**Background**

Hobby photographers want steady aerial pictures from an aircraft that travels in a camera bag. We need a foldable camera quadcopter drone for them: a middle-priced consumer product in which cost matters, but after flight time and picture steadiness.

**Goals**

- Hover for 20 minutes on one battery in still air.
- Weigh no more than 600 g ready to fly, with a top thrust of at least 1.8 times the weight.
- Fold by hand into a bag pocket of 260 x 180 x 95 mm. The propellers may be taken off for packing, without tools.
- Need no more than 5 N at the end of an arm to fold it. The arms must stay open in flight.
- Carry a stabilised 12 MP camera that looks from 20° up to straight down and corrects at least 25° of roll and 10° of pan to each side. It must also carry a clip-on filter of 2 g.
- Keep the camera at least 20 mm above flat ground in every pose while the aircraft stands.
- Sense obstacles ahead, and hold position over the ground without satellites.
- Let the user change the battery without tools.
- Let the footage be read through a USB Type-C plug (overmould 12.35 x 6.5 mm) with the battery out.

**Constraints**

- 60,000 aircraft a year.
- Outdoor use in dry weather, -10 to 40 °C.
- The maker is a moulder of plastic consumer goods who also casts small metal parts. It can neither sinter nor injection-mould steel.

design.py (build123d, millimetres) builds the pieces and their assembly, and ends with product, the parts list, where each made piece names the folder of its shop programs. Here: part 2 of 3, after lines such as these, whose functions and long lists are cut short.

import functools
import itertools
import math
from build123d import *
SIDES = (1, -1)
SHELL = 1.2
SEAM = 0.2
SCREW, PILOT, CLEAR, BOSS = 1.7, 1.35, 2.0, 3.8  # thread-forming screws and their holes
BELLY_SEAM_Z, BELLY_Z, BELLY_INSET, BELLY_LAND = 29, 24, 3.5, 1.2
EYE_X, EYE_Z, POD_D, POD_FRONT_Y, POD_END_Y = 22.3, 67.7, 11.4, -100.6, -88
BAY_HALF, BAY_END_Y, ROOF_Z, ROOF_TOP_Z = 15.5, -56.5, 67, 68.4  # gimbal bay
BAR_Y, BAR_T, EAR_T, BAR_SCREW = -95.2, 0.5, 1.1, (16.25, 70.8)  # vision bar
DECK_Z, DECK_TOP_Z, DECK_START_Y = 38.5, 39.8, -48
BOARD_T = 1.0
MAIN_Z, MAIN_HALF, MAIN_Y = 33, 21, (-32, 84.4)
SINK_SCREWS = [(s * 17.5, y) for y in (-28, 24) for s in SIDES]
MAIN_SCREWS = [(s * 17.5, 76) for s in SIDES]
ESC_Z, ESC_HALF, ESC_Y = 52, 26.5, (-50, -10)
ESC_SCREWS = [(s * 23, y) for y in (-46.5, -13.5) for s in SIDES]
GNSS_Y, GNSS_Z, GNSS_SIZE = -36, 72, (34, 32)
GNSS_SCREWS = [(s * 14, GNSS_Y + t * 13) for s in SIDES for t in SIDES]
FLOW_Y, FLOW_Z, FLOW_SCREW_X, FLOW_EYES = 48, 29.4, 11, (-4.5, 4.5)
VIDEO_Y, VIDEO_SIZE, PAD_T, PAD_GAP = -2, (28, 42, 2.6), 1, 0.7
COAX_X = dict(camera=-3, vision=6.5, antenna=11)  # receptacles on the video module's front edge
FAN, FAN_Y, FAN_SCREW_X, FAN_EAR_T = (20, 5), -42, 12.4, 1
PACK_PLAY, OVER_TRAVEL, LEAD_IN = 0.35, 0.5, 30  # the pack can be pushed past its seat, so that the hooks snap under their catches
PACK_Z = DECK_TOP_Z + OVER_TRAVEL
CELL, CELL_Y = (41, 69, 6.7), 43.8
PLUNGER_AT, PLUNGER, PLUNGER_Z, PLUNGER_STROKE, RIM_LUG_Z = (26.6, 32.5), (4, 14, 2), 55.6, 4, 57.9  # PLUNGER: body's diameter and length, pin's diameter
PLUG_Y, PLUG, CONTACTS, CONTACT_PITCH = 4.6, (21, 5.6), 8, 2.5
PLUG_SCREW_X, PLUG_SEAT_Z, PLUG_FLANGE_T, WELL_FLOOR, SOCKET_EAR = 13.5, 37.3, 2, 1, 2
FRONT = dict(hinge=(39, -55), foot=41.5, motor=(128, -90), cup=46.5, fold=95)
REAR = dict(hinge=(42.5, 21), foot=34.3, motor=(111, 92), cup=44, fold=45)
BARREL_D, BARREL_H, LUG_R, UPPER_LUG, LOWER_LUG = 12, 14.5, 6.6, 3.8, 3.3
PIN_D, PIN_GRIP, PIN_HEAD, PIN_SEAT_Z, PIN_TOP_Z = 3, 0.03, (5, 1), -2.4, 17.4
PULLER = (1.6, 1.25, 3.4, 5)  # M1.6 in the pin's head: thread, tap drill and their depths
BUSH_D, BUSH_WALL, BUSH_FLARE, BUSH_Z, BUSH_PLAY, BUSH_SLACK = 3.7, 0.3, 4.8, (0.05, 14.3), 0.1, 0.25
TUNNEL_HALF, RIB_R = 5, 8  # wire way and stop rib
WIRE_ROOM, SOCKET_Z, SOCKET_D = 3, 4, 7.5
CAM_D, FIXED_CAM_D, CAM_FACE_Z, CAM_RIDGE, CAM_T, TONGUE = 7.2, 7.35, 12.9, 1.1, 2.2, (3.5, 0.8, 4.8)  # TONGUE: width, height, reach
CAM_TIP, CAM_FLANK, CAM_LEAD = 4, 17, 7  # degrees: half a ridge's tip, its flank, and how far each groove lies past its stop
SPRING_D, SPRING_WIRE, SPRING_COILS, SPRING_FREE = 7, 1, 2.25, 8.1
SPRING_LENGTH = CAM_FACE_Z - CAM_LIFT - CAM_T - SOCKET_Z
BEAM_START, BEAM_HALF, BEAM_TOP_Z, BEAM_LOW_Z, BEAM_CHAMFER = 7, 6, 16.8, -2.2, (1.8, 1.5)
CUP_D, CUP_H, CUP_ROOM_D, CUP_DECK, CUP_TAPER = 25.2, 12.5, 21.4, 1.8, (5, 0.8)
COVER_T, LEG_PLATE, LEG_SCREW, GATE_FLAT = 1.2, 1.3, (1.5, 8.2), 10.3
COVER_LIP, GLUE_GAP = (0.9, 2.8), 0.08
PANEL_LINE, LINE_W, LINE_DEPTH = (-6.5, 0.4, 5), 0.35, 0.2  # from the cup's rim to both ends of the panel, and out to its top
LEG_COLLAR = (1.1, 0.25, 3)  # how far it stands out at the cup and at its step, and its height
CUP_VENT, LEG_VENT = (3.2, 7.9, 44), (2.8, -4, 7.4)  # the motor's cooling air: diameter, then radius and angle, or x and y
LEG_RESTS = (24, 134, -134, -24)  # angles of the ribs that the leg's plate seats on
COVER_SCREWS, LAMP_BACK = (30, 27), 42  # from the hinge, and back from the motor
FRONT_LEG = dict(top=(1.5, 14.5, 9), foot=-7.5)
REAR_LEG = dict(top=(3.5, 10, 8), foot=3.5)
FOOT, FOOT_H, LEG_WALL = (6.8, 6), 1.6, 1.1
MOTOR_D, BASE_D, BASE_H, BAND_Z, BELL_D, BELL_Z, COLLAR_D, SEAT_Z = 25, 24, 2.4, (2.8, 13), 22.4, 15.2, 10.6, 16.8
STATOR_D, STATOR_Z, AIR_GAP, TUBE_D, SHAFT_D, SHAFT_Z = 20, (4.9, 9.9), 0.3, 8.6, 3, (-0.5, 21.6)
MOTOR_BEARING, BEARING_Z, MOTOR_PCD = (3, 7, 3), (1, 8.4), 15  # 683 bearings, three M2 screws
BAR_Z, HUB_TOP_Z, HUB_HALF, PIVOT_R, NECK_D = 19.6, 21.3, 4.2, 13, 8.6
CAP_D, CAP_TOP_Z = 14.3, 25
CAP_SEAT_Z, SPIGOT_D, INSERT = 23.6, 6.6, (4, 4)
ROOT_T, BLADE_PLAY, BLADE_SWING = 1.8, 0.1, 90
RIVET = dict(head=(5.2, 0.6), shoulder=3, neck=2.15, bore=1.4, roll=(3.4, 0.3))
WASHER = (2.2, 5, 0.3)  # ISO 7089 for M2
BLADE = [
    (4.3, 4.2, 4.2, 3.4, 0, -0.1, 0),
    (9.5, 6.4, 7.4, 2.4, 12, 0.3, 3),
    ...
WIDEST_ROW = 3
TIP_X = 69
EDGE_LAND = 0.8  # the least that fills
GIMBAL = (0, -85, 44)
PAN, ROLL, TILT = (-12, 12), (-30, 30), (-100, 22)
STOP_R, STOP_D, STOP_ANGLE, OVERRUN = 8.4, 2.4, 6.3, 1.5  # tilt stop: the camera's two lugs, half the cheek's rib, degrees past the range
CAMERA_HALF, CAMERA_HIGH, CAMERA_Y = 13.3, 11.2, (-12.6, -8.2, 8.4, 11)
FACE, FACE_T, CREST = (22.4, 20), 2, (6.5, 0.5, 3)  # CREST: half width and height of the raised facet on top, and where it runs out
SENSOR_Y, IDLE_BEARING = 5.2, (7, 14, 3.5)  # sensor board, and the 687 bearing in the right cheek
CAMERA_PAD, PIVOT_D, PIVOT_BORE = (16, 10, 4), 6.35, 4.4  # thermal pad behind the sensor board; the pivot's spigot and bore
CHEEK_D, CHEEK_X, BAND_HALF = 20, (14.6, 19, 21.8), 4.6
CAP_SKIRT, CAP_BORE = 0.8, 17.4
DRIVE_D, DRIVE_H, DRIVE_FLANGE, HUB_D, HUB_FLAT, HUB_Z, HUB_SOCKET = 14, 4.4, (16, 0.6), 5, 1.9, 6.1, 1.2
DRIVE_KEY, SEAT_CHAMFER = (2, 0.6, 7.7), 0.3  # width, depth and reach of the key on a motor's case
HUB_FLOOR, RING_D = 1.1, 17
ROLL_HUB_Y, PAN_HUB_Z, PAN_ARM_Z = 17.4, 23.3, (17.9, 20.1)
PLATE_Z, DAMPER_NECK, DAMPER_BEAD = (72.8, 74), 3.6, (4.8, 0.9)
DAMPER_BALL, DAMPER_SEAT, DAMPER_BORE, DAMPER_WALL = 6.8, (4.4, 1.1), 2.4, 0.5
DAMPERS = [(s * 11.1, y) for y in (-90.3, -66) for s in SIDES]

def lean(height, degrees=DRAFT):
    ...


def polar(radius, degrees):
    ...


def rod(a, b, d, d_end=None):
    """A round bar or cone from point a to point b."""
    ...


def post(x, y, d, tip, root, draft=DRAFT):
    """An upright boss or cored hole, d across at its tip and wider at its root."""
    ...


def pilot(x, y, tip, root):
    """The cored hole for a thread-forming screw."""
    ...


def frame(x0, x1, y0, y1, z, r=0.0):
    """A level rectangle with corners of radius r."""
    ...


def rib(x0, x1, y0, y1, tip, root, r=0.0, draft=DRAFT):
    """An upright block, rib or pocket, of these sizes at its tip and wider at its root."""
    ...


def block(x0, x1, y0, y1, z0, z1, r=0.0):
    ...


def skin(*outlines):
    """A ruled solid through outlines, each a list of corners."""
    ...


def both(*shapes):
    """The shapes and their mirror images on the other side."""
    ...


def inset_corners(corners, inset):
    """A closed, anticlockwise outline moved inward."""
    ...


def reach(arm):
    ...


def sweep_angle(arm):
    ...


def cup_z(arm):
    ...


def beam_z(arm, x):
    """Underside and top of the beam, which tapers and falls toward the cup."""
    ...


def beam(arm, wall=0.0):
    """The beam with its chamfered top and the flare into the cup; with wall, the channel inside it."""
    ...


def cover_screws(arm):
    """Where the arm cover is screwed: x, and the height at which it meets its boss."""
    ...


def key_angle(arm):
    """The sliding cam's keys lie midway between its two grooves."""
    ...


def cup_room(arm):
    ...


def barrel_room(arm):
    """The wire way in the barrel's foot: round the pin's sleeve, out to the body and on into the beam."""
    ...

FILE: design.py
@functools.cache
def left_arm(front):
    arm = FRONT if front else REAR
    length, high, turn = reach(arm), cup_z(arm), sweep_angle(arm)
    low = high - CUP_H
    with BuildPart() as part:
        add(beam(arm))
        # the line round the panel on each side of the flare
        first, last, out = length - CUP_D / 2 + PANEL_LINE[0], length - CUP_D / 2 + PANEL_LINE[1], PANEL_LINE[2]
        lines = [rib(x, x + LINE_W / 2, s * out, s * 10, low - 3, high + 1, draft=0.6) for x in (first, last) for s in SIDES] + [block(first, last, s * out, s * (out + LINE_W), high - 2.5, high + 1) for s in SIDES]
        add([line.cut(beam(arm, LINE_DEPTH)) for line in lines], mode=Mode.SUBTRACT)
        add([post(0, 0, BARREL_D - 0.2, BARREL_H, 0, 0.6), rib(0, BEAM_START + 0.5, -4.6, 4.6, BARREL_H, 0, draft=0.6)])
        # stop rib on the barrel, which meets the wall of the body's wire way
        limit = math.degrees(math.asin(TUNNEL_HALF / RIB_R))
        spread = 10 if front else limit - arm["fold"] / 2
        out, half = polar(RIB_R, spread)
        add(rib(5, out, -half, half, WIRE_ROOM, BARREL_H, draft=-0.6).rotate(Axis.Z, 180 - limit + spread - turn))
        with BuildSketch(Plane.XZ):
            Polygon((0, high), (CUP_D / 2 - 0.5, high), (CUP_D / 2, high - 0.5), (CUP_D / 2 + 0.15, low + CUP_TAPER[0]), (CUP_D / 2 + 0.15 - CUP_TAPER[1], low), (0, low), align=None)
        cup = revolve(mode=Mode.PRIVATE)
        add(cup.moved(Location((length, 0, 0))))
        add([beam(arm, SHELL), cup_room(arm), barrel_room(arm)], mode=Mode.SUBTRACT)
        # keyed socket for spring and cams, with a lead-in, and the bore of the bush
        add([post(0, 0, SOCKET_D - 0.1, SOCKET_Z, BARREL_H + 1, 0.6), post(0, 0, SOCKET_D, BARREL_H - 0.4, BARREL_H + 0.1, 45), rod((0, 0, -1), (0, 0, 6), BUSH_D - 0.03)], mode=Mode.SUBTRACT)
        add(rib(-4.8, 4.8, -0.9, 0.9, CAM_FACE_Z - CAM_T - CAM_RIDGE - 1.1, BARREL_H + 1, draft=0.6).rotate(Axis.Z, key_angle(arm)), mode=Mode.SUBTRACT)
        # bosses and cross ribs for the cover, bosses for the leg, the motor's holes
        for x, z in cover_screws(arm):
            roof = beam_z(arm, x)[1] - 0.7
            add([post(x, 0, BOSS - 0.2, z, roof - 0.1, 0.6), rib(x - 0.4, x + 0.4, -6, 6, z + 4, roof + 1) & beam(arm, SHELL / 2)])
            add(pilot(x, 0, z + 5.8, z - 1), mode=Mode.SUBTRACT)
        for s in SIDES:
            x, y = length + LEG_SCREW[0], s * LEG_SCREW[1]
            add([post(x, y, BOSS - 0.2, low + LEG_PLATE, high - 1, 0.6), rib(x - 0.9, x + 0.9, y, s * 11.2, low + LEG_PLATE, high - 1, draft=0.6)])
            add(pilot(x, y, low + LEG_PLATE + 5.8, low), mode=Mode.SUBTRACT)
        add([rib(9.4, CUP_ROOM_D / 2 + 0.5, -0.5, 0.5, low + LEG_PLATE, high - 1, draft=0.6).moved(Location((length, 0, 0), angle)) for angle in LEG_RESTS])
        with Locations((length, 0, high)):
            Hole(3.5, CUP_DECK + 0.1)
            with PolarLocations(MOTOR_PCD / 2, 3):
                Hole(1.1, CUP_DECK + 0.1)
            with Locations(*(polar(CUP_VENT[1], s * CUP_VENT[2]) for s in SIDES)):
                Hole(CUP_VENT[0] / 2, CUP_DECK + 0.1)
        add(block(length - 9.6, length - 6.4, -2.4, 2.4, high - 3, high + 1, 1), mode=Mode.SUBTRACT)
    return part.part


def make_arm(front, side):
    with BuildPart() as arm:
        add(left_arm(front))
        if side < 0:
            mirror(about=Plane.XZ, mode=Mode.REPLACE)
    return arm.part


def lamp_seat(arm):
    x = reach(arm) - LAMP_BACK
    return x, beam_z(arm, x)[0] + COVER_T + 0.5


def make_arm_cover(front):
    """Lies flush in the channel and is glued to both walls by its lips, so that the arm is a closed tube."""
    arm = FRONT if front else REAR
    def section(x, half):
        low, (thick, high) = beam_z(arm, x)[0], COVER_LIP
        edge = half - lean(high)
        corners = [(half, low), (edge, low + high), (edge - thick + 0.1, low + high), (edge - thick, low + COVER_T)]
        return [(x, y, z) for y, z in corners + [(-y, z) for y, z in corners[::-1]]]
    end, half = reach(arm) - CUP_D / 2, BEAM_HALF - SHELL - GLUE_GAP - 0.05
    lamp_x, lamp_z = lamp_seat(arm)
    with BuildPart() as cover:
        add(skin(section(BEAM_START + SHELL + 0.15, half), section(end - 6, half - 0.2), section(end - 1, half + 0.5), section(end + 3, half + 1.5)))
        add(post(reach(arm), 0, CUP_ROOM_D + 0.5, 20, -20, 0), mode=Mode.SUBTRACT)
        add([post(x, 0, 5.7, z, z - 2.3) for x, z in cover_screws(arm)] + [post(lamp_x, 0, 6.4, lamp_z, lamp_z - 1.1)])
        add([post(x, 0, 3.6, z - 1.2, z - 5) for x, z in cover_screws(arm)], mode=Mode.SUBTRACT)
        add([post(x, 0, CLEAR, z + 1, z - 2, 0) for x, z in cover_screws(arm)] + [post(lamp_x, 0, 4.1, lamp_z + 1, lamp_z - 4, 0)], mode=Mode.SUBTRACT)
    return cover.part


def leg_of(arm):
    return FRONT_LEG if arm is FRONT else REAR_LEG


def leg_length(arm):
    """From the underside of the cup down to the foot pad."""
    return arm["cup"] - CUP_H - FOOT_H


def leg_tilt(arm):
    return math.degrees(math.atan2(leg_of(arm)["top"][0] - leg_of(arm)["foot"], leg_length(arm)))


def leg_section(arm, z, wall=0.0):
    """A chamfered oblong at height z; z is 0 under the cup."""
    (middle, long, wide), part = leg_of(arm)["top"], -z / leg_length(arm)
    x = middle + (leg_of(arm)["foot"] - middle) * part
    a, b = (long + (FOOT[0] - long) * part) / 2, (wide + (FOOT[1] - wide) * part) / 2
    cut = 0.5 * b
    corners = [(a, cut - b), (a, b - cut), (a - cut, b), (cut - a, b), (-a, b - cut), (-a, cut - b), (cut - a, -b), (a - cut, -b)]
    return [(x + u, v, z) for u, v in inset_corners(corners, wall)]


def make_leg(front):
    """A hollow leg under a plate that closes the motor cup."""
    arm = FRONT if front else REAR
    down, slope = -leg_length(arm), math.tan(math.radians(leg_tilt(arm)))
    with BuildPart() as leg:
        add(rod((0, 0, 0), (0, 0, LEG_PLATE), CUP_ROOM_D + 0.15, CUP_ROOM_D + 0.05))
        add([skin(leg_section(arm, 0.1), leg_section(arm, down)), skin(leg_section(arm, 0.1, -LEG_COLLAR[0]), leg_section(arm, -LEG_COLLAR[2], -LEG_COLLAR[1]))])
        add(skin(leg_section(arm, LEG_PLATE + 1, LEG_WALL), leg_section(arm, down - 1, LEG_WALL)), mode=Mode.SUBTRACT)
        add(block(-6, 6, GATE_FLAT, 12, -1, LEG_PLATE + 1), mode=Mode.SUBTRACT)  # sinks the gate
        for d, x, y in ((CLEAR + slope, *LEG_SCREW), LEG_VENT):
            add([rod((x - slope * (1 + LEG_PLATE / 2), s * y, -1), (x + slope * (1 + LEG_PLATE / 2), s * y, LEG_PLATE + 1), d) for s in SIDES], mode=Mode.SUBTRACT)
    return leg.part


def make_foot_pad():
    """A soft cap, glued on, which a stem centres in the leg."""
    a, b = FOOT[0] / 2, FOOT[1] / 2
    with BuildPart() as pad:
        with BuildSketch():
            RectangleRounded(2 * a, 2 * b, 2.2)
        extrude(amount=-FOOT_H)
        fillet(pad.edges().group_by(Axis.Z)[0], 1.3)
        with BuildSketch():
            RectangleRounded(2 * (a - LEG_WALL) - 0.5, 2 * (b - LEG_WALL) - 0.1, 1.5)
        extrude(amount=1)
    return pad.part


# ---------------------------------------------------------------- hinge units


def cam_ridges(turn=0.0):
    """Two opposite ridges that hang from z = 0. Their flanks are screw faces, so that the cams bear on each other over their whole width."""
    def section(way, part):
        half = CAM_TIP + CAM_FLANK * (1 - part)
        return Wire.make_polygon([(*polar(r, way + s * half), -CAM_RIDGE * part) for r, s in ((1, -1), (4.4, -1), (4.4, 1), (1, 1))])
    return [Solid.make_loft([section(turn + way, part) for part in (-0.1, 0.2, 0.5, 0.75, 1)]) for way in (0, 180)]


def make_fixed_cam():
    """Its face is at z = 0; its long tongue lies in the groove of the upper lug, and its rim is the barrel's upper bearing."""
    high, (wide, thick, out) = BARREL_H + SEAM - 0.05 - CAM_FACE_Z, TONGUE
    floor = BUSH_Z[1] - BUSH_WALL - BUSH_SLACK - CAM_FACE_Z
    with BuildPart() as cam:
        add(post(0, 0, FIXED_CAM_D, high, 0, -1.5))
        chamfer(cam.edges().sort_by(Axis.Z)[-1], 0.3)
        add([ridge & post(0, 0, CAM_D - 0.15, -CAM_RIDGE - 0.5, 0.2, 1.5) for ridge in cam_ridges()])
        ends = turned([(0, high - 0.4), (FIXED_CAM_D / 2 - 0.05, high - 0.4), (FIXED_CAM_D / 2 - 0.05, high), (out, high), (out - 0.02, high + 0.4), (out - 0.5, high + thick - 0.05), (0, high + thick - 0.05)])
        add(block(-5, 5, -wide / 2, wide / 2, high - 1, high + 1, 1.2) & ends)
        add([post(0, 0, BUSH_D + BUSH_PLAY, floor, -CAM_RIDGE - 0.1, 1.5), post(0, 0, BUSH_FLARE + 0.2, floor, high + 1, 2)], mode=Mode.SUBTRACT)
    return cam.part


def make_sliding_cam(front):
    """Its face is at z = 0. One groove lies past each stop, by far more than the play of tongue and keys, so that the spring presses the arm home.
    The whole spring force passes over a groove's edge at each fold, so it is of metal; its nickel runs in grease on the fixed cam's zinc. The rear one is black."""
    half = (FRONT if front else REAR)["fold"] / 2 + CAM_LEAD
    with BuildPart() as cam:
        with BuildSketch():
            Circle(CAM_D / 2)
            Rectangle(8.8, 1.76)
        extrude(amount=-CAM_T)
        add([groove for s in SIDES for groove in cam_ridges(s * half)], mode=Mode.SUBTRACT)
        Hole((BUSH_D + BUSH_PLAY) / 2)
    return cam.part


def bush_profile():
    (low, high), r, flare = BUSH_Z, BUSH_D / 2, BUSH_FLARE / 2
    return [(r - BUSH_WALL, low), (flare, low), (flare, low + BUSH_WALL), (r, low + BUSH_WALL), (r, high - BUSH_WALL), (flare, high - BUSH_WALL), (flare, high), (r - BUSH_WALL, high)]


def make_hinge_bush():
    """The pin's bearing. Both ends are flanged over, which keeps spring and cams in the barrel while the arm is out of its fork."""
    return turned(bush_profile())


def make_hinge_spring():
    with BuildPart() as spring:
        with BuildSketch():
            Circle(SPRING_D / 2)
            Circle(SPRING_D / 2 - SPRING_WIRE, mode=Mode.SUBTRACT)
        extrude(amount=SPRING_LENGTH)
    return spring.part


def pin_profile():
    """Half section of the hinge pin; z is 0 under its head."""
    head, high = PIN_HEAD[0] / 2, PIN_TOP_Z - PIN_SEAT_Z
    return [(0, -PIN_HEAD[1]), (head - 0.3, -PIN_HEAD[1]), (head, 0.3 - PIN_HEAD[1]), (head, 0), (PIN_D / 2, 0), (PIN_D / 2, high - 0.4), (PIN_D / 2 - 0.3, high), (0, high)]


def turned(profile):
    """A round piece from its half section."""
    with BuildPart() as part:
        with BuildSketch(Plane.XZ):
            Polygon(*profile, align=None)
        revolve()
    return part.part


def make_hinge_pin():
    """Its hole in the upper lug is blind, so a screw in its head draws it out again when an arm is changed. Its knurl is not drawn."""
    (thread, drill, thread_end, drill_end), face = PULLER, -PIN_HEAD[1]
    hole = [(0, face + drill_end), (drill / 2, face + drill_end - 0.3 * drill), (drill / 2, face + thread_end), (thread / 2, face + thread_end), (thread / 2, face)]
    return turned(hole + pin_profile()[1:])


# ---------------------------------------------------------------- motors: bought, drawn with their insides


def make_motor_base():
    with BuildPart() as base:
        with BuildSketch():
            Circle(BASE_D / 2)
        extrude(amount=BASE_H)
        with BuildSketch():
            Circle(TUBE_D / 2)
        extrude(amount=BEARING_Z[1] + MOTOR_BEARING[2])
        with BuildSketch():
            Circle(3)
            with PolarLocations(MOTOR_PCD / 2, 3):
                Circle(1)
            with PolarLocations(7.8, 3, 60):
                RectangleRounded(4, 7, 1.5)
        extrude(amount=SEAT_Z, mode=Mode.SUBTRACT)
        add([post(0, 0, MOTOR_BEARING[1], -1, BEARING_Z[0] + MOTOR_BEARING[2], 0), post(0, 0, MOTOR_BEARING[1], BEARING_Z[1], SEAT_Z, 0)], mode=Mode.SUBTRACT)
    return base.part


def make_motor_stator():
    """Twelve teeth on a ring, each with its coil."""
    middle, stack = sum(STATOR_Z) / 2, STATOR_Z[1] - STATOR_Z[0]
    with BuildPart() as stator:
        with BuildSketch(Plane.XY.offset(STATOR_Z[0])):
            Circle(STATOR_D / 2)
            Circle(STATOR_D / 2 - 0.7, mode=Mode.SUBTRACT)
            with PolarLocations(STATOR_D / 2, 12, 15):
                Rectangle(3, 1.2, mode=Mode.SUBTRACT)
            Circle(TUBE_D / 2 + 1.4)
            Circle(TUBE_D / 2, mode=Mode.SUBTRACT)
        extrude(amount=stack)
        with Locations((0, 0, middle)):
            with PolarLocations(7.45, 12):
                Box(4.1, 2.6, stack + 2.6)
    return stator.part


def make_motor_band():
    """The bright steel ring of the bell, lined with fourteen magnets."""
    (low, high), outer, inner = BAND_Z, MOTOR_D / 2, MOTOR_D / 2 - 0.8
    with BuildPart() as band:
        with BuildSketch(Plane.XY.offset(STATOR_Z[0] - 0.3)):
            Circle(inner + 0.1)
            Circle(STATOR_D / 2 + AIR_GAP, mode=Mode.SUBTRACT)
            with PolarLocations(inner, 14):
                Rectangle(4, 0.9, mode=Mode.SUBTRACT)
        extrude(amount=STATOR_Z[1] - STATOR_Z[0] + 0.6)
        with BuildSketch(Plane.XZ):
            Polygon((inner, low), (outer, low), (outer, high - 1.2), (BELL_D / 2 + 0.1, high), (10.4, high), (10.4, high - 1), (inner, high - 1.6), align=None)
        revolve()
    return band.part


def make_motor_bell():
    """The black top of the bell, against whose collar the propeller tightens."""
    high, r = BAND_Z[1], BELL_D / 2
    with BuildPart() as bell:
        with BuildSketch(Plane.XZ):
            Polygon((SHAFT_D / 2, BEARING_Z[1] + MOTOR_BEARING[2]), (2.1, BEARING_Z[1] + MOTOR_BEARING[2]), (2.1, 12), (4, 12), (5, BELL_Z - 1.2), (9.4, BELL_Z - 1.2), (9.4, high - 1), (10.4, high - 1), (10.4, high), (r, high),
                    (r, BELL_Z - 0.5), (r - 0.5, BELL_Z), (COLLAR_D / 2, BELL_Z), (COLLAR_D / 2, SEAT_Z - 0.3), (COLLAR_D / 2 - 0.3, SEAT_Z), (SHAFT_D / 2, SEAT_Z), align=None)
        revolve()
    return bell.part


def make_motor_shaft():
    """With its retaining clip under the lower bearing."""
    (low, high), r = SHAFT_Z, SHAFT_D / 2
    return turned([(0, low), (r, low), (r, BEARING_Z[0] - 0.5), (2.1, BEARING_Z[0] - 0.5), (2.1, BEARING_Z[0]), (r, BEARING_Z[0]), (r, high - 0.3), (r - 0.3, high), (0, high)])


def make_ring(bore, outside, width):
    with BuildPart() as ring:
        with BuildSketch():
            Circle(outside / 2)
            Circle(bore / 2, mode=Mode.SUBTRACT)
        extrude(amount=width)
    return ring.part


# ---------------------------------------------------------------- propellers


def make_hub(hand):
    """Screws on by its brass insert, which seats on the bell, metal to metal. The thread runs against the rotor's turn,
    so that the drive tightens it and the wrong propeller doesn't go on. Dimples mark the clockwise one."""
    with BuildPart() as hub:
        with BuildSketch(Plane.XY.offset(BAR_Z)):
            SlotCenterToCenter(2 * PIVOT_R, 2 * HUB_HALF)
        extrude(amount=HUB_TOP_Z - BAR_Z, taper=2)
        with BuildSketch(Plane.XZ):
            Polygon((0, SEAT_Z + 0.1), (NECK_D / 2, SEAT_Z + 0.1), (COLLAR_D / 2, SEAT_Z + 1.3), (COLLAR_D / 2 + 0.5, BAR_Z), (COLLAR_D / 2 + 0.44, HUB_TOP_Z), (SPIGOT_D / 2, HUB_TOP_Z),
                    (SPIGOT_D / 2 - 0.04, CAP_SEAT_Z - 0.3), (SPIGOT_D / 2 - 0.3, CAP_SEAT_Z), (0, CAP_SEAT_Z), align=None)
        revolve()
        add([post(0, 0, INSERT[0], SEAT_Z + INSERT[1], SEAT_Z, 0), post(0, 0, SHAFT_D + 0.2, CAP_SEAT_Z, SEAT_Z)], mode=Mode.SUBTRACT)
        with Locations(*((s * PIVOT_R, 0, HUB_TOP_Z) for s in SIDES)):
            Hole(RIVET["shoulder"] / 2)
        if hand < 0:
            add([post(s * (CAP_D / 2 + 1.6), 0, 1.2, HUB_TOP_Z - 0.2, HUB_TOP_Z + 0.1, 30) for s in SIDES], mode=Mode.SUBTRACT)
    return hub.part


def make_cap():
    """Glued on the hub's spigot; it covers the shaft's end and holds nothing."""
    r, low, bore = CAP_D / 2, HUB_TOP_Z + 0.15, SPIGOT_D / 2 + 0.03
    with BuildPart() as cap:
        with BuildSketch(Plane.XZ) as section:
            Polygon((0, CAP_TOP_Z), (r - 0.1, CAP_TOP_Z), (r, low + 1), (r - 0.7, low), (r - 1.5, low), (r - 1.6, CAP_SEAT_Z), (bore + 1.1, CAP_SEAT_Z), (bore + 1, low),
                    (bore + 0.2, low), (bore, low + 0.3), (bore - 0.03, CAP_SEAT_Z), (0, CAP_SEAT_Z), align=None)
            fillet(section.vertices().group_by(Axis.Y)[-1].sort_by(Axis.X)[-1], 1.1)
        revolve()
    return cap.part


def make_insert():
    with BuildPart() as insert:
        with BuildSketch():
            Circle(INSERT[0] / 2)
            Circle(SHAFT_D / 2, mode=Mode.SUBTRACT)
        extrude(amount=-INSERT[1])
    return insert.part


def blade_line(row, hand):
    """Points of the camber line from the leading to the trailing edge, each with the half thickness there. hand is 1 for anticlockwise."""
    x, lead, trail, thick, pitch, high, arch = row
    points = []
    for along, full in ((0, 0), (0.15, 0.85), (0.4, 1), (0.7, 0.75), (1, 0)):
        y = lead - along * (lead + trail)
        camber = 4 * arch / 100 * (lead + trail) / math.cos(math.radians(pitch)) ** 2 * along * (1 - along)
        points.append((Vector(x, hand * y, high + y * math.tan(math.radians(pitch)) + camber), Vector(0, 0, (EDGE_LAND + (thick - EDGE_LAND) * full) / 2)))
    return points


def make_blade(hand):
    """About its pivot; z is 0 under the hub's bar."""
    sections = []
    for row in BLADE:
        upper, lower = ([p + half * s for p, half in blade_line(row, hand)] for s in SIDES)
        curves = [Edge.make_spline(side, parameters=[0, 0.15, 0.4, 0.7, 1]) for side in (upper, lower)]
        sections.append(Wire([curves[0], Edge.make_line(upper[-1], lower[-1]), curves[1], Edge.make_line(lower[0], upper[0])]))
    with BuildPart() as blade:
        add([Solid.make_loft(sections[: WIDEST_ROW + 1]), Solid.make_loft(sections[WIDEST_ROW:])])
        add(block(0, TIP_X, -20, 20, -10, 10).cut(block(TIP_X - 2.2, 80, -20, 20, -10, 10).cut(post(TIP_X - 4.7, 0, 9.4, -10, 10, 0))), mode=Mode.INTERSECT)
        with BuildSketch(Plane.XY.offset(-BLADE_PLAY)):
            Circle(HUB_HALF - 0.3)
            Rectangle(BLADE[0][0] + 1.2, 2 * HUB_HALF - 0.6, align=(Align.MIN, Align.CENTER))
        extrude(amount=-ROOT_T)
        Hole(RIVET["shoulder"] / 2 + 0.05)
    return blade.part


def rivet_profile(set_over=True):
    """Half section of a blade rivet; z is 0 under the hub's bar. Its shoulder runs through blade and bar and carries the washer,
    so that rolling the hollow end doesn't load the nylon. Before that, the end is longer by the volume of the roll."""
    low, high = -ROOT_T - 2 * BLADE_PLAY + 0.05, HUB_TOP_Z - BAR_Z
    (head, thick), (roll_d, roll_h), over = RIVET["head"], RIVET["roll"], high + WASHER[2]
    shoulder, neck, bore = (RIVET[name] / 2 for name in ("shoulder", "neck", "bore"))
    base = [(0, low - thick), (head / 2 - 0.2, low - thick), (head / 2, low - thick + 0.2), (head / 2, low), (shoulder, low), (shoulder, high), (neck, high)]
    a, b, hollow = roll_d / 2, roll_d / 2 - roll_h, [(bore, high), (0, high - 0.3)]
    if set_over:
        return base + [(neck, over), (a, over), (b, over + roll_h), (bore, over + roll_h)] + hollow
    tail = over + roll_h * ((a * a + a * b + b * b) / 3 - bore**2) / (neck**2 - bore**2)
    return base + [(neck, tail), (bore, tail)] + hollow


def make_rivet():
    return turned(rivet_profile())


# ---------------------------------------------------------------- gimbal, about the point where its axes meet

TILT_HUB_X = CHEEK_X[1] - HUB_Z
CAST = 2  # draft of the die castings
CHEEK_BORE = DRIVE_D + 0.02  # motor and 687 bearing are glued in
PAN_DRIVE = Location(Plane((0, 0, PAN_HUB_Z + HUB_Z), (0, -1, 0), (0, 0, -1)))
ROLL_DRIVE = Location(Plane((0, ROLL_HUB_Y + HUB_Z, 0), (0, 0, 1), (0, -1, 0)))
TILT_DRIVE = Location(Plane((CHEEK_X[1], 0, 0), (0, 0, 1), (-1, 0, 0)))


def along_y(half_x, half_z, r, y):
    """A rounded oblong across the line of sight."""
    return Plane((0, y, 0), (1, 0, 0), (0, -1, 0)) * frame(-half_x, half_x, -half_z, half_z, 0, r)


def hub_socket(at, way, flat):
    """The blind, flatted seat of a gimbal motor's hub: its floor at this point, open along way."""
    place = Plane(at, flat, way)
    seat = rod((0, 0, 0), (0, 0, HUB_SOCKET + 0.5), HUB_D + 0.04, HUB_D + 0.2) & rib(-4, HUB_FLAT + 0.02, -4, 4, 0, 2, draft=3)
    return place * seat.solid()


def key_seat():
    """The notch for the key on a gimbal motor's case, about that motor; it sets the lead's exit and the encoder's zero."""
    wide, deep, _ = DRIVE_KEY
    return rib(DRIVE_D / 2 - 1.5, DRIVE_FLANGE[0] / 2 + 1, -wide / 2 - 0.03, wide / 2 + 0.03, deep + 0.1, -0.1, draft=3)


def seat_mouth():
    """The lead-in of a gimbal motor's seat, about that motor."""
    return post(0, 0, DRIVE_D, SEAT_CHAMFER, -0.01, 45)


def camera_shape(wall=0.0):
    """The housing, open toward the front. Its inside has more draft than its outside."""
    _, seam, corner, back = CAMERA_Y
    taper = 0.4 + wall / 4
    rows = [(CAMERA_HALF - wall, CAMERA_HIGH - wall, 4.4 - wall, seam - wall), (CAMERA_HALF - taper - wall, CAMERA_HIGH - taper - wall, 4.4 - wall, corner - 0.4 * wall),
            (CAMERA_HALF - 2 - wall / 2, CAMERA_HIGH - 3 - wall / 2, 3.4 - wall, back - wall)]
    return Solid.make_loft([along_y(*row) for row in rows], True)


def crest(y):
    """The raised facet on top of the camera, from the seam to where it runs out at y."""
    half, high, _ = CREST
    section = lambda at, wide, top: [(-wide - 2.2, at, top - 1), (wide + 2.2, at, top - 1), (wide, at, top), (-wide, at, top)]
    return skin(section(CAMERA_Y[1], half, CAMERA_HIGH + high), section(y, half - 1.2, CAMERA_HIGH - 0.3))


def stop_lugs():
    """Two lugs on the camera's right side, which meet the rib in the cheek just past each end of the tilt."""
    beside = STOP_ANGLE + math.degrees(math.asin(STOP_D / 2 / STOP_R)) + OVERRUN
    places = polar(STOP_R, TILT[0] - beside), polar(STOP_R, TILT[1] + beside)
    return [rod((0.2 - CHEEK_X[0], y, z), (1.1 - CAMERA_HALF, y, z), STOP_D) for y, z in places]


def make_camera_housing(cast=False):
    """Aluminium, so that it sheds the sensor's heat. cast: as it is before its holes are drilled and reamed."""
    side = TILT_HUB_X + HUB_SOCKET
    with BuildPart() as housing:
        add([camera_shape(), crest(CREST[2]), *stop_lugs()])
        add([rod((s * 12, 0, 0), (s * side, 0, 0), 10, 9.8) for s in SIDES])
        add(camera_shape(SHELL), mode=Mode.SUBTRACT)
        # lands for the sensor board, and the seats of the tilt motor's hub and of the hollow pivot
        for s in SIDES:
            land = [[(x, y, s * z) for x, z in ((-half, low), (half, low), (half, 12), (-half, 12))] for y, half, low in ((SENSOR_Y + 1, 4, 7.6), (CAMERA_Y[3], 4.3, 7.3))]
            add(skin(*land) & camera_shape(SHELL / 2))
        add(hub_socket((TILT_HUB_X, 0, 0), (1, 0, 0), (0, 0, 1)), mode=Mode.SUBTRACT)
        if not cast:
            add([rod((10, 0, 0), (15, 0, 0), 1.8), rod((-10, 0, 0), (-15, 0, 0), PIVOT_D), rod((SEAT_CHAMFER - side, 0, 0), (-side - 0.1, 0, 0), PIVOT_D, PIVOT_D + 2 * SEAT_CHAMFER + 0.2)], mode=Mode.SUBTRACT)
    return housing.part


def make_camera_front():
    """The chamfered front of the camera, with the hole that centres the lens barrel."""
    front, seam, _, _ = CAMERA_Y
    rows = lambda wall: [(FACE[0] / 2 + 0.4 - wall, FACE[1] / 2 + 0.3 - wall, 4.9 - wall, front + wall), (CAMERA_HALF - wall, CAMERA_HIGH - wall, 4.4 - wall, seam - 0.9 + 0.3 * wall),
                         (CAMERA_HALF + 0.02 - wall, CAMERA_HIGH + 0.02 - wall, 4.4 - wall, seam + wall)]
    with BuildPart() as cover:
        add([Solid.make_loft([along_y(*row) for row in rows(0)], True), crest(front + 2.4)])
        add([Solid.make_loft([along_y(*row) for row in rows(SHELL)], True), rod((0, front - 1, 0), (0, front + SHELL, 0), 14.6, 12.2)], mode=Mode.SUBTRACT)
    return cover.part


def make_camera_bezel():
    """The lighter frame round the window, which lies in a rebate behind it."""
    back, (wide, high) = CAMERA_Y[0], (FACE[0] / 2, FACE[1] / 2)
    with BuildPart() as bezel:
        add(Solid.make_loft([along_y(wide - d, high - d, 4.7 - d, y) for d, y in ((0, back), (0.05, back - FACE_T + 0.6), (0.6, back - FACE_T))], True))
        add(Solid.make_loft([along_y(wide - d, high - d, 5.4 - d, y) for d, y in ((2.3, back - 0.6), (2.25, back - FACE_T + 0.5), (1.7, back - FACE_T - 0.01))], True), mode=Mode.SUBTRACT)
        add(Solid.make_loft([along_y(wide - d, high - d, 4.7 - d, y) for d, y in ((1.15, back + 0.1), (1.2, back - 0.6))], True), mode=Mode.SUBTRACT)
    return bezel.part


def make_camera_window():
    with BuildPart() as window:
        with BuildSketch(Plane.XZ.offset(0.1 - CAMERA_Y[0])):
            RectangleRounded(FACE[0] - 2.7, FACE[1] - 2.7, 3.4)
        extrude(amount=0.5)
    return window.part


def make_camera_module():
    """Stepped lens barrel on its sensor board, which carries the socket of its lead."""
    front = CAMERA_Y[0]
    with BuildPart() as module:
        with BuildSketch(Plane.XY):
            Polygon((0, front + 2.6), (2.6, front + 2.6), (2.6, front + 1.8), (3.7, front + 1.5), (3.7, front + 1.1), (4.8, front + 0.9), (4.8, front + 0.4), (6, front + 0.4), (6, SENSOR_Y - 5), (0, SENSOR_Y - 5), align=None)
        revolve(axis=Axis.Y)
        add([block(-6.6, 6.6, SENSOR_Y - 5, SENSOR_Y, -6.6, 6.6), Solid.extrude(Face(along_y(10.3, 9, 3.2, SENSOR_Y)), (0, 1, 0)), block(-9.8, -7.4, SENSOR_Y - 1, SENSOR_Y, -4.5, 4.5)])
    return module.part


def make_lens(d):
    """A front glass, domed toward +z."""
    with BuildPart() as lens:
        with BuildSketch(Plane.XZ):
            with BuildLine():
                Polyline((0, 0.25 * d), (0, 0), (d / 2, 0), (d / 2, 0.08 * d))
                TangentArc((0, 0.25 * d), (d / 2, 0.08 * d), tangent=(1, 0))
            make_face()
        revolve()
    return lens.part

def make_drive_stator():
    """Keyed case, winding and angle sensor of a gimbal motor; its flange lies under z = 0."""
    r, flange, (wide, deep, out) = DRIVE_D / 2 - 0.025, DRIVE_FLANGE[0] / 2, DRIVE_KEY
    with BuildPart() as stator:
        add(turned([(1.55, -DRIVE_FLANGE[1]), (flange, -DRIVE_FLANGE[1]), (flange, 0), (r, 0), (r, DRIVE_H - 0.3), (r - 0.3, DRIVE_H), (4.75, DRIVE_H), (4.75, 0.8), (1.55, 0.8)]))
        add(block(r - 0.5, out, -wide / 2, wide / 2, 0, deep))
    return stator.part


def make_drive_rotor():
    """Magnet drum, shaft and flatted hub of a gimbal motor."""
    with BuildPart() as rotor:
        with BuildSketch(Plane.XZ):
            Polygon((0, -0.4), (1.5, -0.4), (1.5, 0.85), (2.2, 0.85), (2.2, 1), (4.5, 1), (4.5, HUB_Z - HUB_SOCKET - 0.1), (HUB_D / 2, HUB_Z - HUB_SOCKET - 0.1), (HUB_D / 2, HUB_Z), (0, HUB_Z), align=None)
        revolve()
        add([block(HUB_FLAT, 4, -4, 4, HUB_Z - HUB_SOCKET - 0.1, HUB_Z + 1), post(0, 0, 1.6, HUB_Z - 3.8, HUB_Z + 1, 0)], mode=Mode.SUBTRACT)
    return rotor.part


def drafted_both_ways(corners, half, plane=Plane.XY):
    """An outline in this plane, drawn out to each side and narrowing away from it."""
    ends = inset_corners(corners, lean(half, CAST))
    return plane * skin(*([(u, v, w) for u, v in outline] for outline, w in ((ends, -half), (corners, 0), (ends, half))))


def cheek_core():
    """The cored hole of a cheek, before it is drilled and reamed."""
    return rod((CHEEK_X[0] - 1, 0, 0), (CHEEK_X[1] + 0.1, 0, 0), DRIVE_D - 1.4, DRIVE_D - 0.7)


def ring_core():
    """The cored hole of the pan arm's ring, likewise."""
    back = ROLL_HUB_Y + HUB_Z
    return rod((0, back - DRIVE_H - 0.8, 0), (0, back + 0.1, 0), DRIVE_D - 1.4, DRIVE_D - 0.7)


def make_yoke(cored=False):
    """Two round cheeks on a band that passes behind the camera. cored: as it is cast, before its seats are reamed and drilled."""
    inner, outer, _ = CHEEK_X
    face, back, step = ROLL_HUB_Y - HUB_FLOOR, ROLL_HUB_Y + HUB_SOCKET, outer - CAP_SKIRT
    half = [(outer - 0.05, 6), (outer - 0.05, 10.5), (11, back - 0.2)], [(10, face), (inner + 1.7, 9.6), (inner + 1.7, 6)]
    band = half[0] + [(-x, y) for x, y in half[0][::-1]] + [(-x, y) for x, y in half[1][::-1]] + half[1]
    with BuildPart() as yoke:
        add(drafted_both_ways(band, BAND_HALF))
        add(both(rod((inner - 1, 0, 0), (step, 0, 0), CHEEK_D) & drafted_both_ways([(inner, -12), (25, -12), (25, 12), (inner, 12)], 11)))
        add(rod((0, face + 1, 0), (0, back, 0), 8.6))
        # spigots for the caps, tilt and roll stops, and the seats of motors and bearing
        add(both(rod((step, 0, 0), (outer, 0, 0), CAP_BORE - 0.1, CAP_BORE - 0.2)))
        add(skin(*([(x, *polar(r, s * STOP_ANGLE)) for r, s in ((STOP_R - 0.9, -1), (STOP_R + 1.2, -1), (STOP_R + 1.2, 1), (STOP_R - 0.9, 1))] for x in (-inner - 0.5, -CAMERA_HALF - 0.3))))
        add(TILT_DRIVE * key_seat(), mode=Mode.SUBTRACT)
        add(both(drafted_both_ways([(9.2, back - 1), (11, back - 1), (11, back + 2.2), (9.2, back + 2.2)], 0.9)))
        add(hub_socket((0, ROLL_HUB_Y, 0), (0, 1, 0), (0, 0, 1)), mode=Mode.SUBTRACT)
        if cored:
            add(both(cheek_core()), mode=Mode.SUBTRACT)
        else:
            add([rod((-30, 0, 0), (30, 0, 0), CHEEK_BORE), rod((0, face - 1, 0), (0, back, 0), 1.8), *both(TILT_DRIVE * seat_mouth())], mode=Mode.SUBTRACT)
    return yoke.part


def make_pan_arm(cored=False):
    """Reaches from the pan motor back and down to the ring of the roll motor."""
    (low, high), back = PAN_ARM_Z, ROLL_HUB_Y + HUB_Z
    front = back - DRIVE_H + 0.2
    side = Plane.YZ
    with BuildPart() as arm:
        add(drafted_both_ways([(-3, low), (front - 1.2, low), (front + 0.4, low - 1.6), (front + 0.4, 7.8), (back - 0.8, 7.8), (back - 0.8, high - 2.5), (back - 3.3, high), (-3, high)], 4, side))
        add(rod((0, front - 1, 0), (0, back, 0), RING_D) & drafted_both_ways([(front, -10), (30, -10), (30, 10), (front, 10)], 10, side))
        add(drafted_both_ways([(front + 0.1, 6.5), (back - 0.8, 6.5), (back - 0.8, 8.8), (front + 0.1, 8.8)], 10.8, side))
        add(post(0, 0, 8.6, PAN_HUB_Z + HUB_SOCKET, low - 0.1, 0))
        add(drafted_both_ways([(-8, low), (-2, low), (-2, high), (-8, high)], 1.5, side))
        add([hub_socket((0, 0, PAN_HUB_Z), (0, 0, 1), (0, -1, 0)), post(0, 0, 4, PAN_HUB_Z - HUB_FLOOR, low - 1, 3), ROLL_DRIVE * key_seat()], mode=Mode.SUBTRACT)
        if cored:
            add(ring_core(), mode=Mode.SUBTRACT)
        else:
            add([rod((0, front - 1, 0), (0, back + 1, 0), DRIVE_D), ROLL_DRIVE * seat_mouth(), post(0, 0, 1.8, low, PAN_HUB_Z + 1, 0)], mode=Mode.SUBTRACT)
    return arm.part


def make_cheek_cap():
    """Covers the back of the tilt motor or the idle bearing; z is 0 on the cheek's face. Its skirt fits the cheek's spigot, and the gap for the band clocks it."""
    r, bore, high = CHEEK_D / 2, CAP_BORE / 2, CHEEK_X[2] - CHEEK_X[1]
    with BuildPart() as cap:
        with BuildSketch(Plane.XZ):
            Polygon((bore, 0.3 - CAP_SKIRT), (bore + 0.3, -CAP_SKIRT), (r, -CAP_SKIRT), (r - 0.05, high - 1.5), (r - 1.8, high), (0, high), (0, high - SHELL), (r - 2.3, high - SHELL), (bore - 0.03, high - 2), align=None)
        revolve()
        add([rib(-BAND_HALF - 0.05, BAND_HALF + 0.05, 5, r + 1, 0, -1, draft=3), rib(-1.5, 1.5, r - 2.4, r + 1, 1.7, -1, draft=3)], mode=Mode.SUBTRACT)  # gap and cable notch
    return cap.part


def make_tilt_pivot():
    """Its shoulder seats on the camera, and its flange then sets the idle bearing's depth. The camera's lead runs through it."""
    r, bore, spigot = IDLE_BEARING[0] / 2 - 0.02, PIVOT_BORE / 2, PIVOT_D / 2 - 0.03
    shoulder = CHEEK_X[1] - CAP_SKIRT - TILT_HUB_X - HUB_SOCKET
    return turned([(bore + 0.4, -CAP_SKIRT), (r + 0.8, -CAP_SKIRT), (r + 0.8, 0), (r, 0), (r - lean(shoulder, 0.6), shoulder), (spigot, shoulder), (spigot, shoulder + 1.7), (spigot - 0.3, shoulder + 2), (bore, shoulder + 2),
                   (bore - lean(shoulder + 2), -0.4)])


def make_damper_plate():
    """Carries the pan motor on four dampers, in the body's own axes."""
    (low, high), y = PLATE_Z, GIMBAL[1]
    top = GIMBAL[2] + PAN_HUB_Z + HUB_Z
    with BuildPart() as plate:
        with BuildSketch(Plane.XY.offset(low)):
            with Locations(*DAMPERS):
                Circle(DAMPER_NECK / 2 + 1.5)
            with Locations((0, y)):
                Circle(DRIVE_FLANGE[0] / 2 + 1.2)
            for x, end in DAMPERS:
                with Locations(Location((x / 2, (y + end) / 2), math.degrees(math.atan2(end - y, x)))):
                    Rectangle(math.hypot(x, end - y), 4.6)
            with Locations((0, DAMPERS[-1][1])):
                Rectangle(2 * DAMPERS[0][0], 3)
        extrude(amount=high - low)
        add([post(0, y, RING_D - 0.6, top - DRIVE_H + 0.2, low), rib(-2, 2, y - DRIVE_FLANGE[0] / 2 - 1, y - 7, top - 1.7, low + 0.1)])
        # legs that stop the pan arm's tongue 1.5 degrees past its range
        add(both(rib(3.3, 6.5, y - 8.2, y - 6.1, GIMBAL[2] + PAN_ARM_Z[0] + 0.6, high, draft=0.5)))
        add([post(0, y, DRIVE_D, top - DRIVE_H - 0.1, top + 1, 0), post(0, y, DRIVE_FLANGE[0] + 0.2, top, high + 1)], mode=Mode.SUBTRACT)
        add([Location(GIMBAL) * PAN_DRIVE * cut for cut in (seat_mouth(), key_seat() & post(0, 0, DRIVE_FLANGE[0] - 0.2, 1, -1, 0))], mode=Mode.SUBTRACT)
        add([post(x, end, DAMPER_NECK, low - 1, high + 1, 0) for x, end in DAMPERS], mode=Mode.SUBTRACT)
    return plate.part


def make_damper():
    """A thin hollow ball with a neck and a pull-through bead at each end; z is 0 on the roof of the bay.
    About 0.45 N/mm each: the gimbal bounces at 33 Hz, under a third of the rotors' 110 Hz in hover."""
    neck, bore, (bead, high), (seat, rise) = DAMPER_NECK / 2, DAMPER_BORE / 2, DAMPER_BEAD, DAMPER_SEAT
    below, gap, above = ROOF_Z - ROOF_TOP_Z, PLATE_Z[0] - ROOF_TOP_Z, PLATE_Z[1] - ROOF_TOP_Z
    bulge = gap / 2 - rise
    middle = DAMPER_BALL / 2 - bulge
    with BuildPart() as damper:
        with BuildSketch(Plane.XZ):
            Polygon((0, below - high), (neck - 0.1, below - high), (bead / 2, below - 0.3), (bead / 2, below), (neck, below), (neck, 0), (seat / 2, 0), (seat / 2, gap),
                    (neck, gap), (neck, above), (bead / 2, above), (bead / 2, above + 0.3), (neck - 0.1, above + high), (0, above + high), align=None)
            with Locations((middle, gap / 2)):
                Circle(bulge)
                Circle(bulge - DAMPER_WALL, mode=Mode.SUBTRACT)
            with Locations((0, gap / 2)):
                Rectangle(2 * middle, 2 * (bulge - DAMPER_WALL), mode=Mode.SUBTRACT)
                Rectangle(2 * bore, 4 * gap, mode=Mode.SUBTRACT)
        revolve()
    return damper.part




BAR_END = [(EYE_X - 4.1, BAR_SCREW[1] - 2.1, 0.3), (EYE_X - 4.1, EYE_Z - 4.1, 4), (EYE_X + 4.1, EYE_Z - 4.1, 4), (EYE_X + 4.1, BAR_SCREW[1] + 1.8, 4.7)]
BAR_OUTLINE = BAR_END + [(-x, y, radius) for x, y, radius in BAR_END[::-1]]


def bar_holes():
    return [(s * x, y, d) for s in SIDES for x, y, d in ((EYE_X, EYE_Z, 6.1), (*BAR_SCREW, CLEAR))]


def make_vision_bar():
    """Flat; x and y are the body's x and z."""
    with BuildPart() as bar:
        with BuildSketch() as outline:
            Polygon(*(corner[:2] for corner in BAR_OUTLINE), align=None)
            for x, y, radius in BAR_OUTLINE:
                fillet(outline.vertices().sort_by_distance((x, y, 0))[0], radius)
            for x, y, d in bar_holes():
                with Locations((x, y)):
                    Circle(d / 2, mode=Mode.SUBTRACT)
        extrude(amount=BAR_T)
    return bar.part


def make_vision_camera():
    """Looks along +z; z is 0 on the back of the bar."""
    nose = BAR_Y + BAR_T - POD_FRONT_Y - 1.5
    with BuildPart() as camera:
        add([block(-3.1, 3.1, -3.1, 3.1, -3, 0, 0.6), post(0, 0, 6, nose, 0, 0)])
        add(post(0, 0, 4.2, nose - 0.5, nose + 1, 0), mode=Mode.SUBTRACT)
    return camera.part


def make_board(half, span, holes):
    with BuildPart() as board:
        with BuildSketch():
            with Locations((0, sum(span) / 2)):
                RectangleRounded(2 * half, span[1] - span[0], 2)
            with Locations(*holes):
                Circle(CLEAR / 2, mode=Mode.SUBTRACT)
        extrude(amount=BOARD_T)
    return board.part


def make_main_board():
    return make_board(MAIN_HALF, MAIN_Y, SINK_SCREWS + MAIN_SCREWS)


def make_motor_board():
    return make_board(ESC_HALF, ESC_Y, ESC_SCREWS)


def make_slab(wide, long, high, r=1.0):
    with BuildPart() as slab:
        with BuildSketch():
            RectangleRounded(wide, long, r)
        extrude(amount=high)
    return slab.part


SINK_TOP_Z, SINK_T, SINK_FIN = MAIN_Z - VIDEO_SIZE[2] - PAD_GAP, 1.4, 2.8


def make_video_module():
    """Its can, with a receptacle for each coaxial lead on the front edge."""
    front = -VIDEO_SIZE[1] / 2
    with BuildPart() as module:
        add(make_slab(*VIDEO_SIZE))
        add([block(x - 1.2, x + 1.2, front - 1.5, front + 1, 0.3, 2.1) for x in (COAX_X["camera"], *(s * COAX_X[name] for name in ("vision", "antenna") for s in SIDES))])
    return module.part


def make_fan():
    """A flat blower that draws from above and blows toward +y; its wheel is drawn as part of it."""
    half, high = FAN[0] / 2, FAN[1]
    with BuildPart() as fan:
        add([block(-half, half, -half, half, 0, high, 2), block(-FAN_SCREW_X - 2, FAN_SCREW_X + 2, -2, 2, high - FAN_EAR_T, high, 1.9)])
        add([post(0, 0, FAN[0] - 2, 0.5, high - 0.5, 0), block(1.5 - half, half - 1.5, 0, half + 1, 0.5, high - 0.5), post(0, 0, 12, 1, high + 1, 0)], mode=Mode.SUBTRACT)
        with BuildSketch(Plane.XY.offset(0.4)):
            Circle(3.5)
            with PolarLocations(5.4, 11):
                Rectangle(4.6, 0.4, rotation=20)
        extrude(amount=high - 1.3)
        add([post(s * FAN_SCREW_X, 0, CLEAR, 0, high + 1, 0) for s in SIDES], mode=Mode.SUBTRACT)
    return fan.part


def make_heat_sink():
    """A finned plate whose four cupped feet are screwed up against the main board."""
    low, x, (y0, y1) = SINK_TOP_Z - SINK_T, SINK_SCREWS[0][0], (SINK_SCREWS[0][1], SINK_SCREWS[-1][1])
    with BuildPart() as sink:
        add(rib(-x - 3.7, x + 3.7, y0 - 3.7, y1 + 3.7, SINK_TOP_Z, low, 3.7, CAST))
        add([rib(at - 0.55, at + 0.55, y0 - 1.5, y1 + 1.5, low - SINK_FIN, low, 0.5, 4) for at in range(-12, 13, 4)])
        add([post(*at, 6.2, MAIN_Z, SINK_TOP_Z, 4) for at in SINK_SCREWS])
        fillet([edge for face in sink.faces().filter_by(Plane.XY) if face.area > 500 for wire in face.inner_wires() for edge in wire.edges() if edge.center().Z < low + 0.1], 0.5)
        add([post(*at, 3.7, MAIN_Z - 1.2, low - 1, 5) for at in SINK_SCREWS], mode=Mode.SUBTRACT)
        add([post(*at, 2.5, MAIN_Z + 0.1, MAIN_Z - 1.3, 5) for at in SINK_SCREWS], mode=Mode.SUBTRACT)
    return sink.part


def make_receiver():
    """Satellite receiver and compass, with the shield can and socket under it."""
    with BuildPart() as receiver:
        with BuildSketch():
            RectangleRounded(*GNSS_SIZE, 2)
            with Locations(*((x, y - GNSS_Y) for x, y in GNSS_SCREWS)):
                Circle(CLEAR / 2, mode=Mode.SUBTRACT)
        extrude(amount=BOARD_T)
        add([block(-8, 8, -8, 6, -2.4, 0, 0.5), block(-4, 4, 11, 15.3, -2.9, 0)])
    return receiver.part


def make_down_sensor():
    """Flow camera and range sensor, which look down through the bottom cover."""
    with BuildPart() as sensor:
        with BuildSketch():
            RectangleRounded(2 * FLOW_SCREW_X + 5, 12, 2)
            with Locations(*((s * FLOW_SCREW_X, 0) for s in SIDES)):
                Circle(CLEAR / 2, mode=Mode.SUBTRACT)
        extrude(amount=BOARD_T)
        add([post(x, 0, 5.6, BELLY_Z + 0.6 - FLOW_Z, 0, 0) for x in FLOW_EYES])
    return sensor.part


def make_lamp():
    with BuildPart() as lamp:
        add([block(-4, 4, -2.6, 2.6, 0, 0.8, 0.8), post(0, 0, 4, -1.6, 0, 0)])
    return lamp.part


def make_battery_plug():
    """Screwed up against the deck by its two tapped ears, with its blades upward; z is 0 on its seat."""
    high = DECK_TOP_Z - PLUG_SEAT_Z
    with BuildPart() as plug:
        add([block(-PLUG_SCREW_X - 2, PLUG_SCREW_X + 2, -PLUG[1] / 2, PLUG[1] / 2, -PLUG_FLANGE_T, 0, 1), block(-PLUG[0] / 2, PLUG[0] / 2, -PLUG[1] / 2, PLUG[1] / 2, 0, high - 0.1)])
        with Locations((0, 0, high + 2.9)):
            with GridLocations(CONTACT_PITCH, 1, CONTACTS, 1):
                Box(0.6, 3.6, 6)
        chamfer(plug.edges().group_by(Axis.Z)[-1].filter_by(Axis.X), 0.7)
        add([post(s * PLUG_SCREW_X, 0, 1.6, 1, -PLUG_FLANGE_T - 1, 0) for s in SIDES], mode=Mode.SUBTRACT)
    return plug.part


def make_battery_socket():
    """In the floor of the battery case; z is 0 at its underside. Its slots are funnelled and wider than the blades by the pack's play; the sprung contacts in them aren't drawn."""
    half, slot = PLUG[0] / 2, (0.3 + PACK_PLAY, 1.8 + PACK_PLAY)
    with BuildPart() as socket:
        add([block(-half, half, -PLUG[1] / 2, PLUG[1] / 2, 0.05, 8), block(-half - SOCKET_EAR, half + SOCKET_EAR, -PLUG[1] / 2, PLUG[1] / 2, 0.05, SHELL)])
        way = Solid.make_loft([frame(-slot[0] - more, slot[0] + more, -slot[1] - more, slot[1] + more, z) for more, z in ((0.35, 0), (0, 0.7), (0, 6.7))], True)
        with GridLocations(CONTACT_PITCH, 1, CONTACTS, 1):
            add(way, mode=Mode.SUBTRACT)
    return socket.part


def make_screw(d, length, head_d, head_h, pointed):
    """A cross-recessed pan head screw."""
    tip = [(0.15, -length), (d / 2, 0.8 * d - length)] if pointed else [(0.38 * d, -length), (d / 2, 0.12 * d - length)]
    with BuildPart() as screw:
        with BuildSketch(Plane.XZ):
            Polygon((0, -length), *tip, (d / 2, 0), (head_d / 2, 0), (head_d / 2, 0.5 * head_h), (0.33 * head_d, head_h), (0, head_h), align=None)
        revolve()
        with BuildSketch(Plane.XY.offset(head_h)):
            Rectangle(d, 0.25 * d)
            Rectangle(0.25 * d, d)
        extrude(amount=-0.6 * head_h, mode=Mode.SUBTRACT)
    return screw.part


# ---------------------------------------------------------------- places

# The four corners: name, arm, side, hand (1 turns anticlockwise seen from above), direction of the blades
CORNERS = [("front left", FRONT, 1, -1, 52), ("front right", FRONT, -1, 1, 135), ("rear left", REAR, 1, 1, 133), ("rear right", REAR, -1, -1, 51)]
ANTENNA = (0.6, 3.2, 19)
BMS = (30, 26, 2.2)


def facing(at, z_dir, x_dir=None):
    return Location(Plane(origin=at, x_dir=x_dir, z_dir=z_dir))


def from_below(x, y, z):
    return facing((x, y, z), (0, 0, -1))


def arm_angle(arm, side):
    return 90 - side * (90 - sweep_angle(arm))


def pin_place(arm, side, z=0.0):
    return Location((side * arm["hinge"][0], arm["hinge"][1], arm["foot"] + z))


def arm_place(arm, side):
    return pin_place(arm, side) * Location((0, 0, 0), arm_angle(arm, side))


def motor_place(arm, side):
    return arm_place(arm, side) * Location((reach(arm), 0, cup_z(arm)))


def leg_place(arm, side):
    return motor_place(arm, side) * Location((0, 0, -CUP_H))


def rotor_place(arm, side, turn):
    return Location((side * arm["motor"][0], arm["motor"][1], arm["cup"]), turn)


def blade_places(arm, side, turn):
    return [rotor_place(arm, side, turn + half) * Location((PIVOT_R, 0, BAR_Z)) for half in (0, 180)]


def antenna_place():
    """The flat antenna is stuck to the inside of the front leg's outer wall."""
    upper, lower = (Vector(leg_section(FRONT, z, LEG_WALL)[0][0], 0, z) for z in (-2, -leg_length(FRONT)))
    down = (lower - upper).normalized()
    return facing(upper + down * (ANTENNA[2] / 2), Vector(down.Z, 0, -down.X), (0, 1, 0))


def lamp_place(arm, side):
    return arm_place(arm, side) * Location((lamp_seat(arm)[0], 0, lamp_seat(arm)[1]))


ARMS = [(arm, side) for _, arm, side, _, _ in CORNERS]
MOTORS = [motor_place(*corner) for corner in ARMS]
ROTORS = [rotor_place(arm, side, turn) for _, arm, side, _, turn in CORNERS]
BLADES = [blade_places(arm, side, turn) for _, arm, side, _, turn in CORNERS]
CENTRE = Location(GIMBAL)
DRIVES = [CENTRE * place for place in (PAN_DRIVE, ROLL_DRIVE, TILT_DRIVE)]
HUB_FLOORS = (HUB_FLOOR, HUB_FLOOR, TILT_HUB_X - CAMERA_HALF + SHELL + 0.42)
IDLE = CENTRE * facing((CAP_SKIRT - CHEEK_X[1], 0, 0), (1, 0, 0), (0, 0, 1))
EYES = [facing((s * EYE_X, BAR_Y + BAR_T, EYE_Z), (0, -1, 0), (1, 0, 0)) for s in SIDES]
CELL_Z = [PACK_Z + SHELL + k * CELL[2] for k in range(4)]
PLUNGERS = [Location((s * PLUNGER_AT[0], PLUNGER_AT[1], 0)) for s in SIDES]


# ---------------------------------------------------------------- cables


def cable(d, finish, *stretches):
    """A cable through the points of each stretch: a body's name, the place of the points, then the points. Where it is taped down at the end of a free bow, its direction follows the point."""
    points = [(body, (place * Location(p[:3])).position, p[3:]) for body, place, *many in stretches for p in many]
    through = []
    for k, (body, at, held) in enumerate(points):
        way = (at - points[max(k - 1, 0)][1]).normalized() if k else Vector()
        way += (points[k + 1][1] - at).normalized() if k + 1 < len(points) else Vector()
        through.append([body, [round(v, 2) for v in at], [round(v, 3) for v in (Vector(held) if held else way).normalized()]])
    return {"d": d, "finish": finish, "through": through}


def flip(points, side, axis=0):
    return [tuple(v * side if k == axis else v for k, v in enumerate(p)) for p in points]


def along_arm(arm, y, high, start):
    """From start back along the channel, past the cover's bosses."""
    return [(x, y, beam_z(arm, x)[0] + high) for x in (*start, COVER_SCREWS[0], 19)]


def round_pin(arm, way, radius, z):
    """Round the pin's sleeve, one way or the other, and out of the barrel's window."""
    first, last = way * (70 if radius < 4 else 40), way * (120 if way > 0 else 165) - sweep_angle(arm)
    return [(8.5, way * (2.4 if radius < 4 else 1), z), *((*polar(radius, first + (last - first) * k / 2), z) for k in range(3))]


def coax(x):
    """A receptacle of the video module."""
    return x, VIDEO_Y - VIDEO_SIZE[1] / 2 - 1.5, MAIN_Z - 1.4
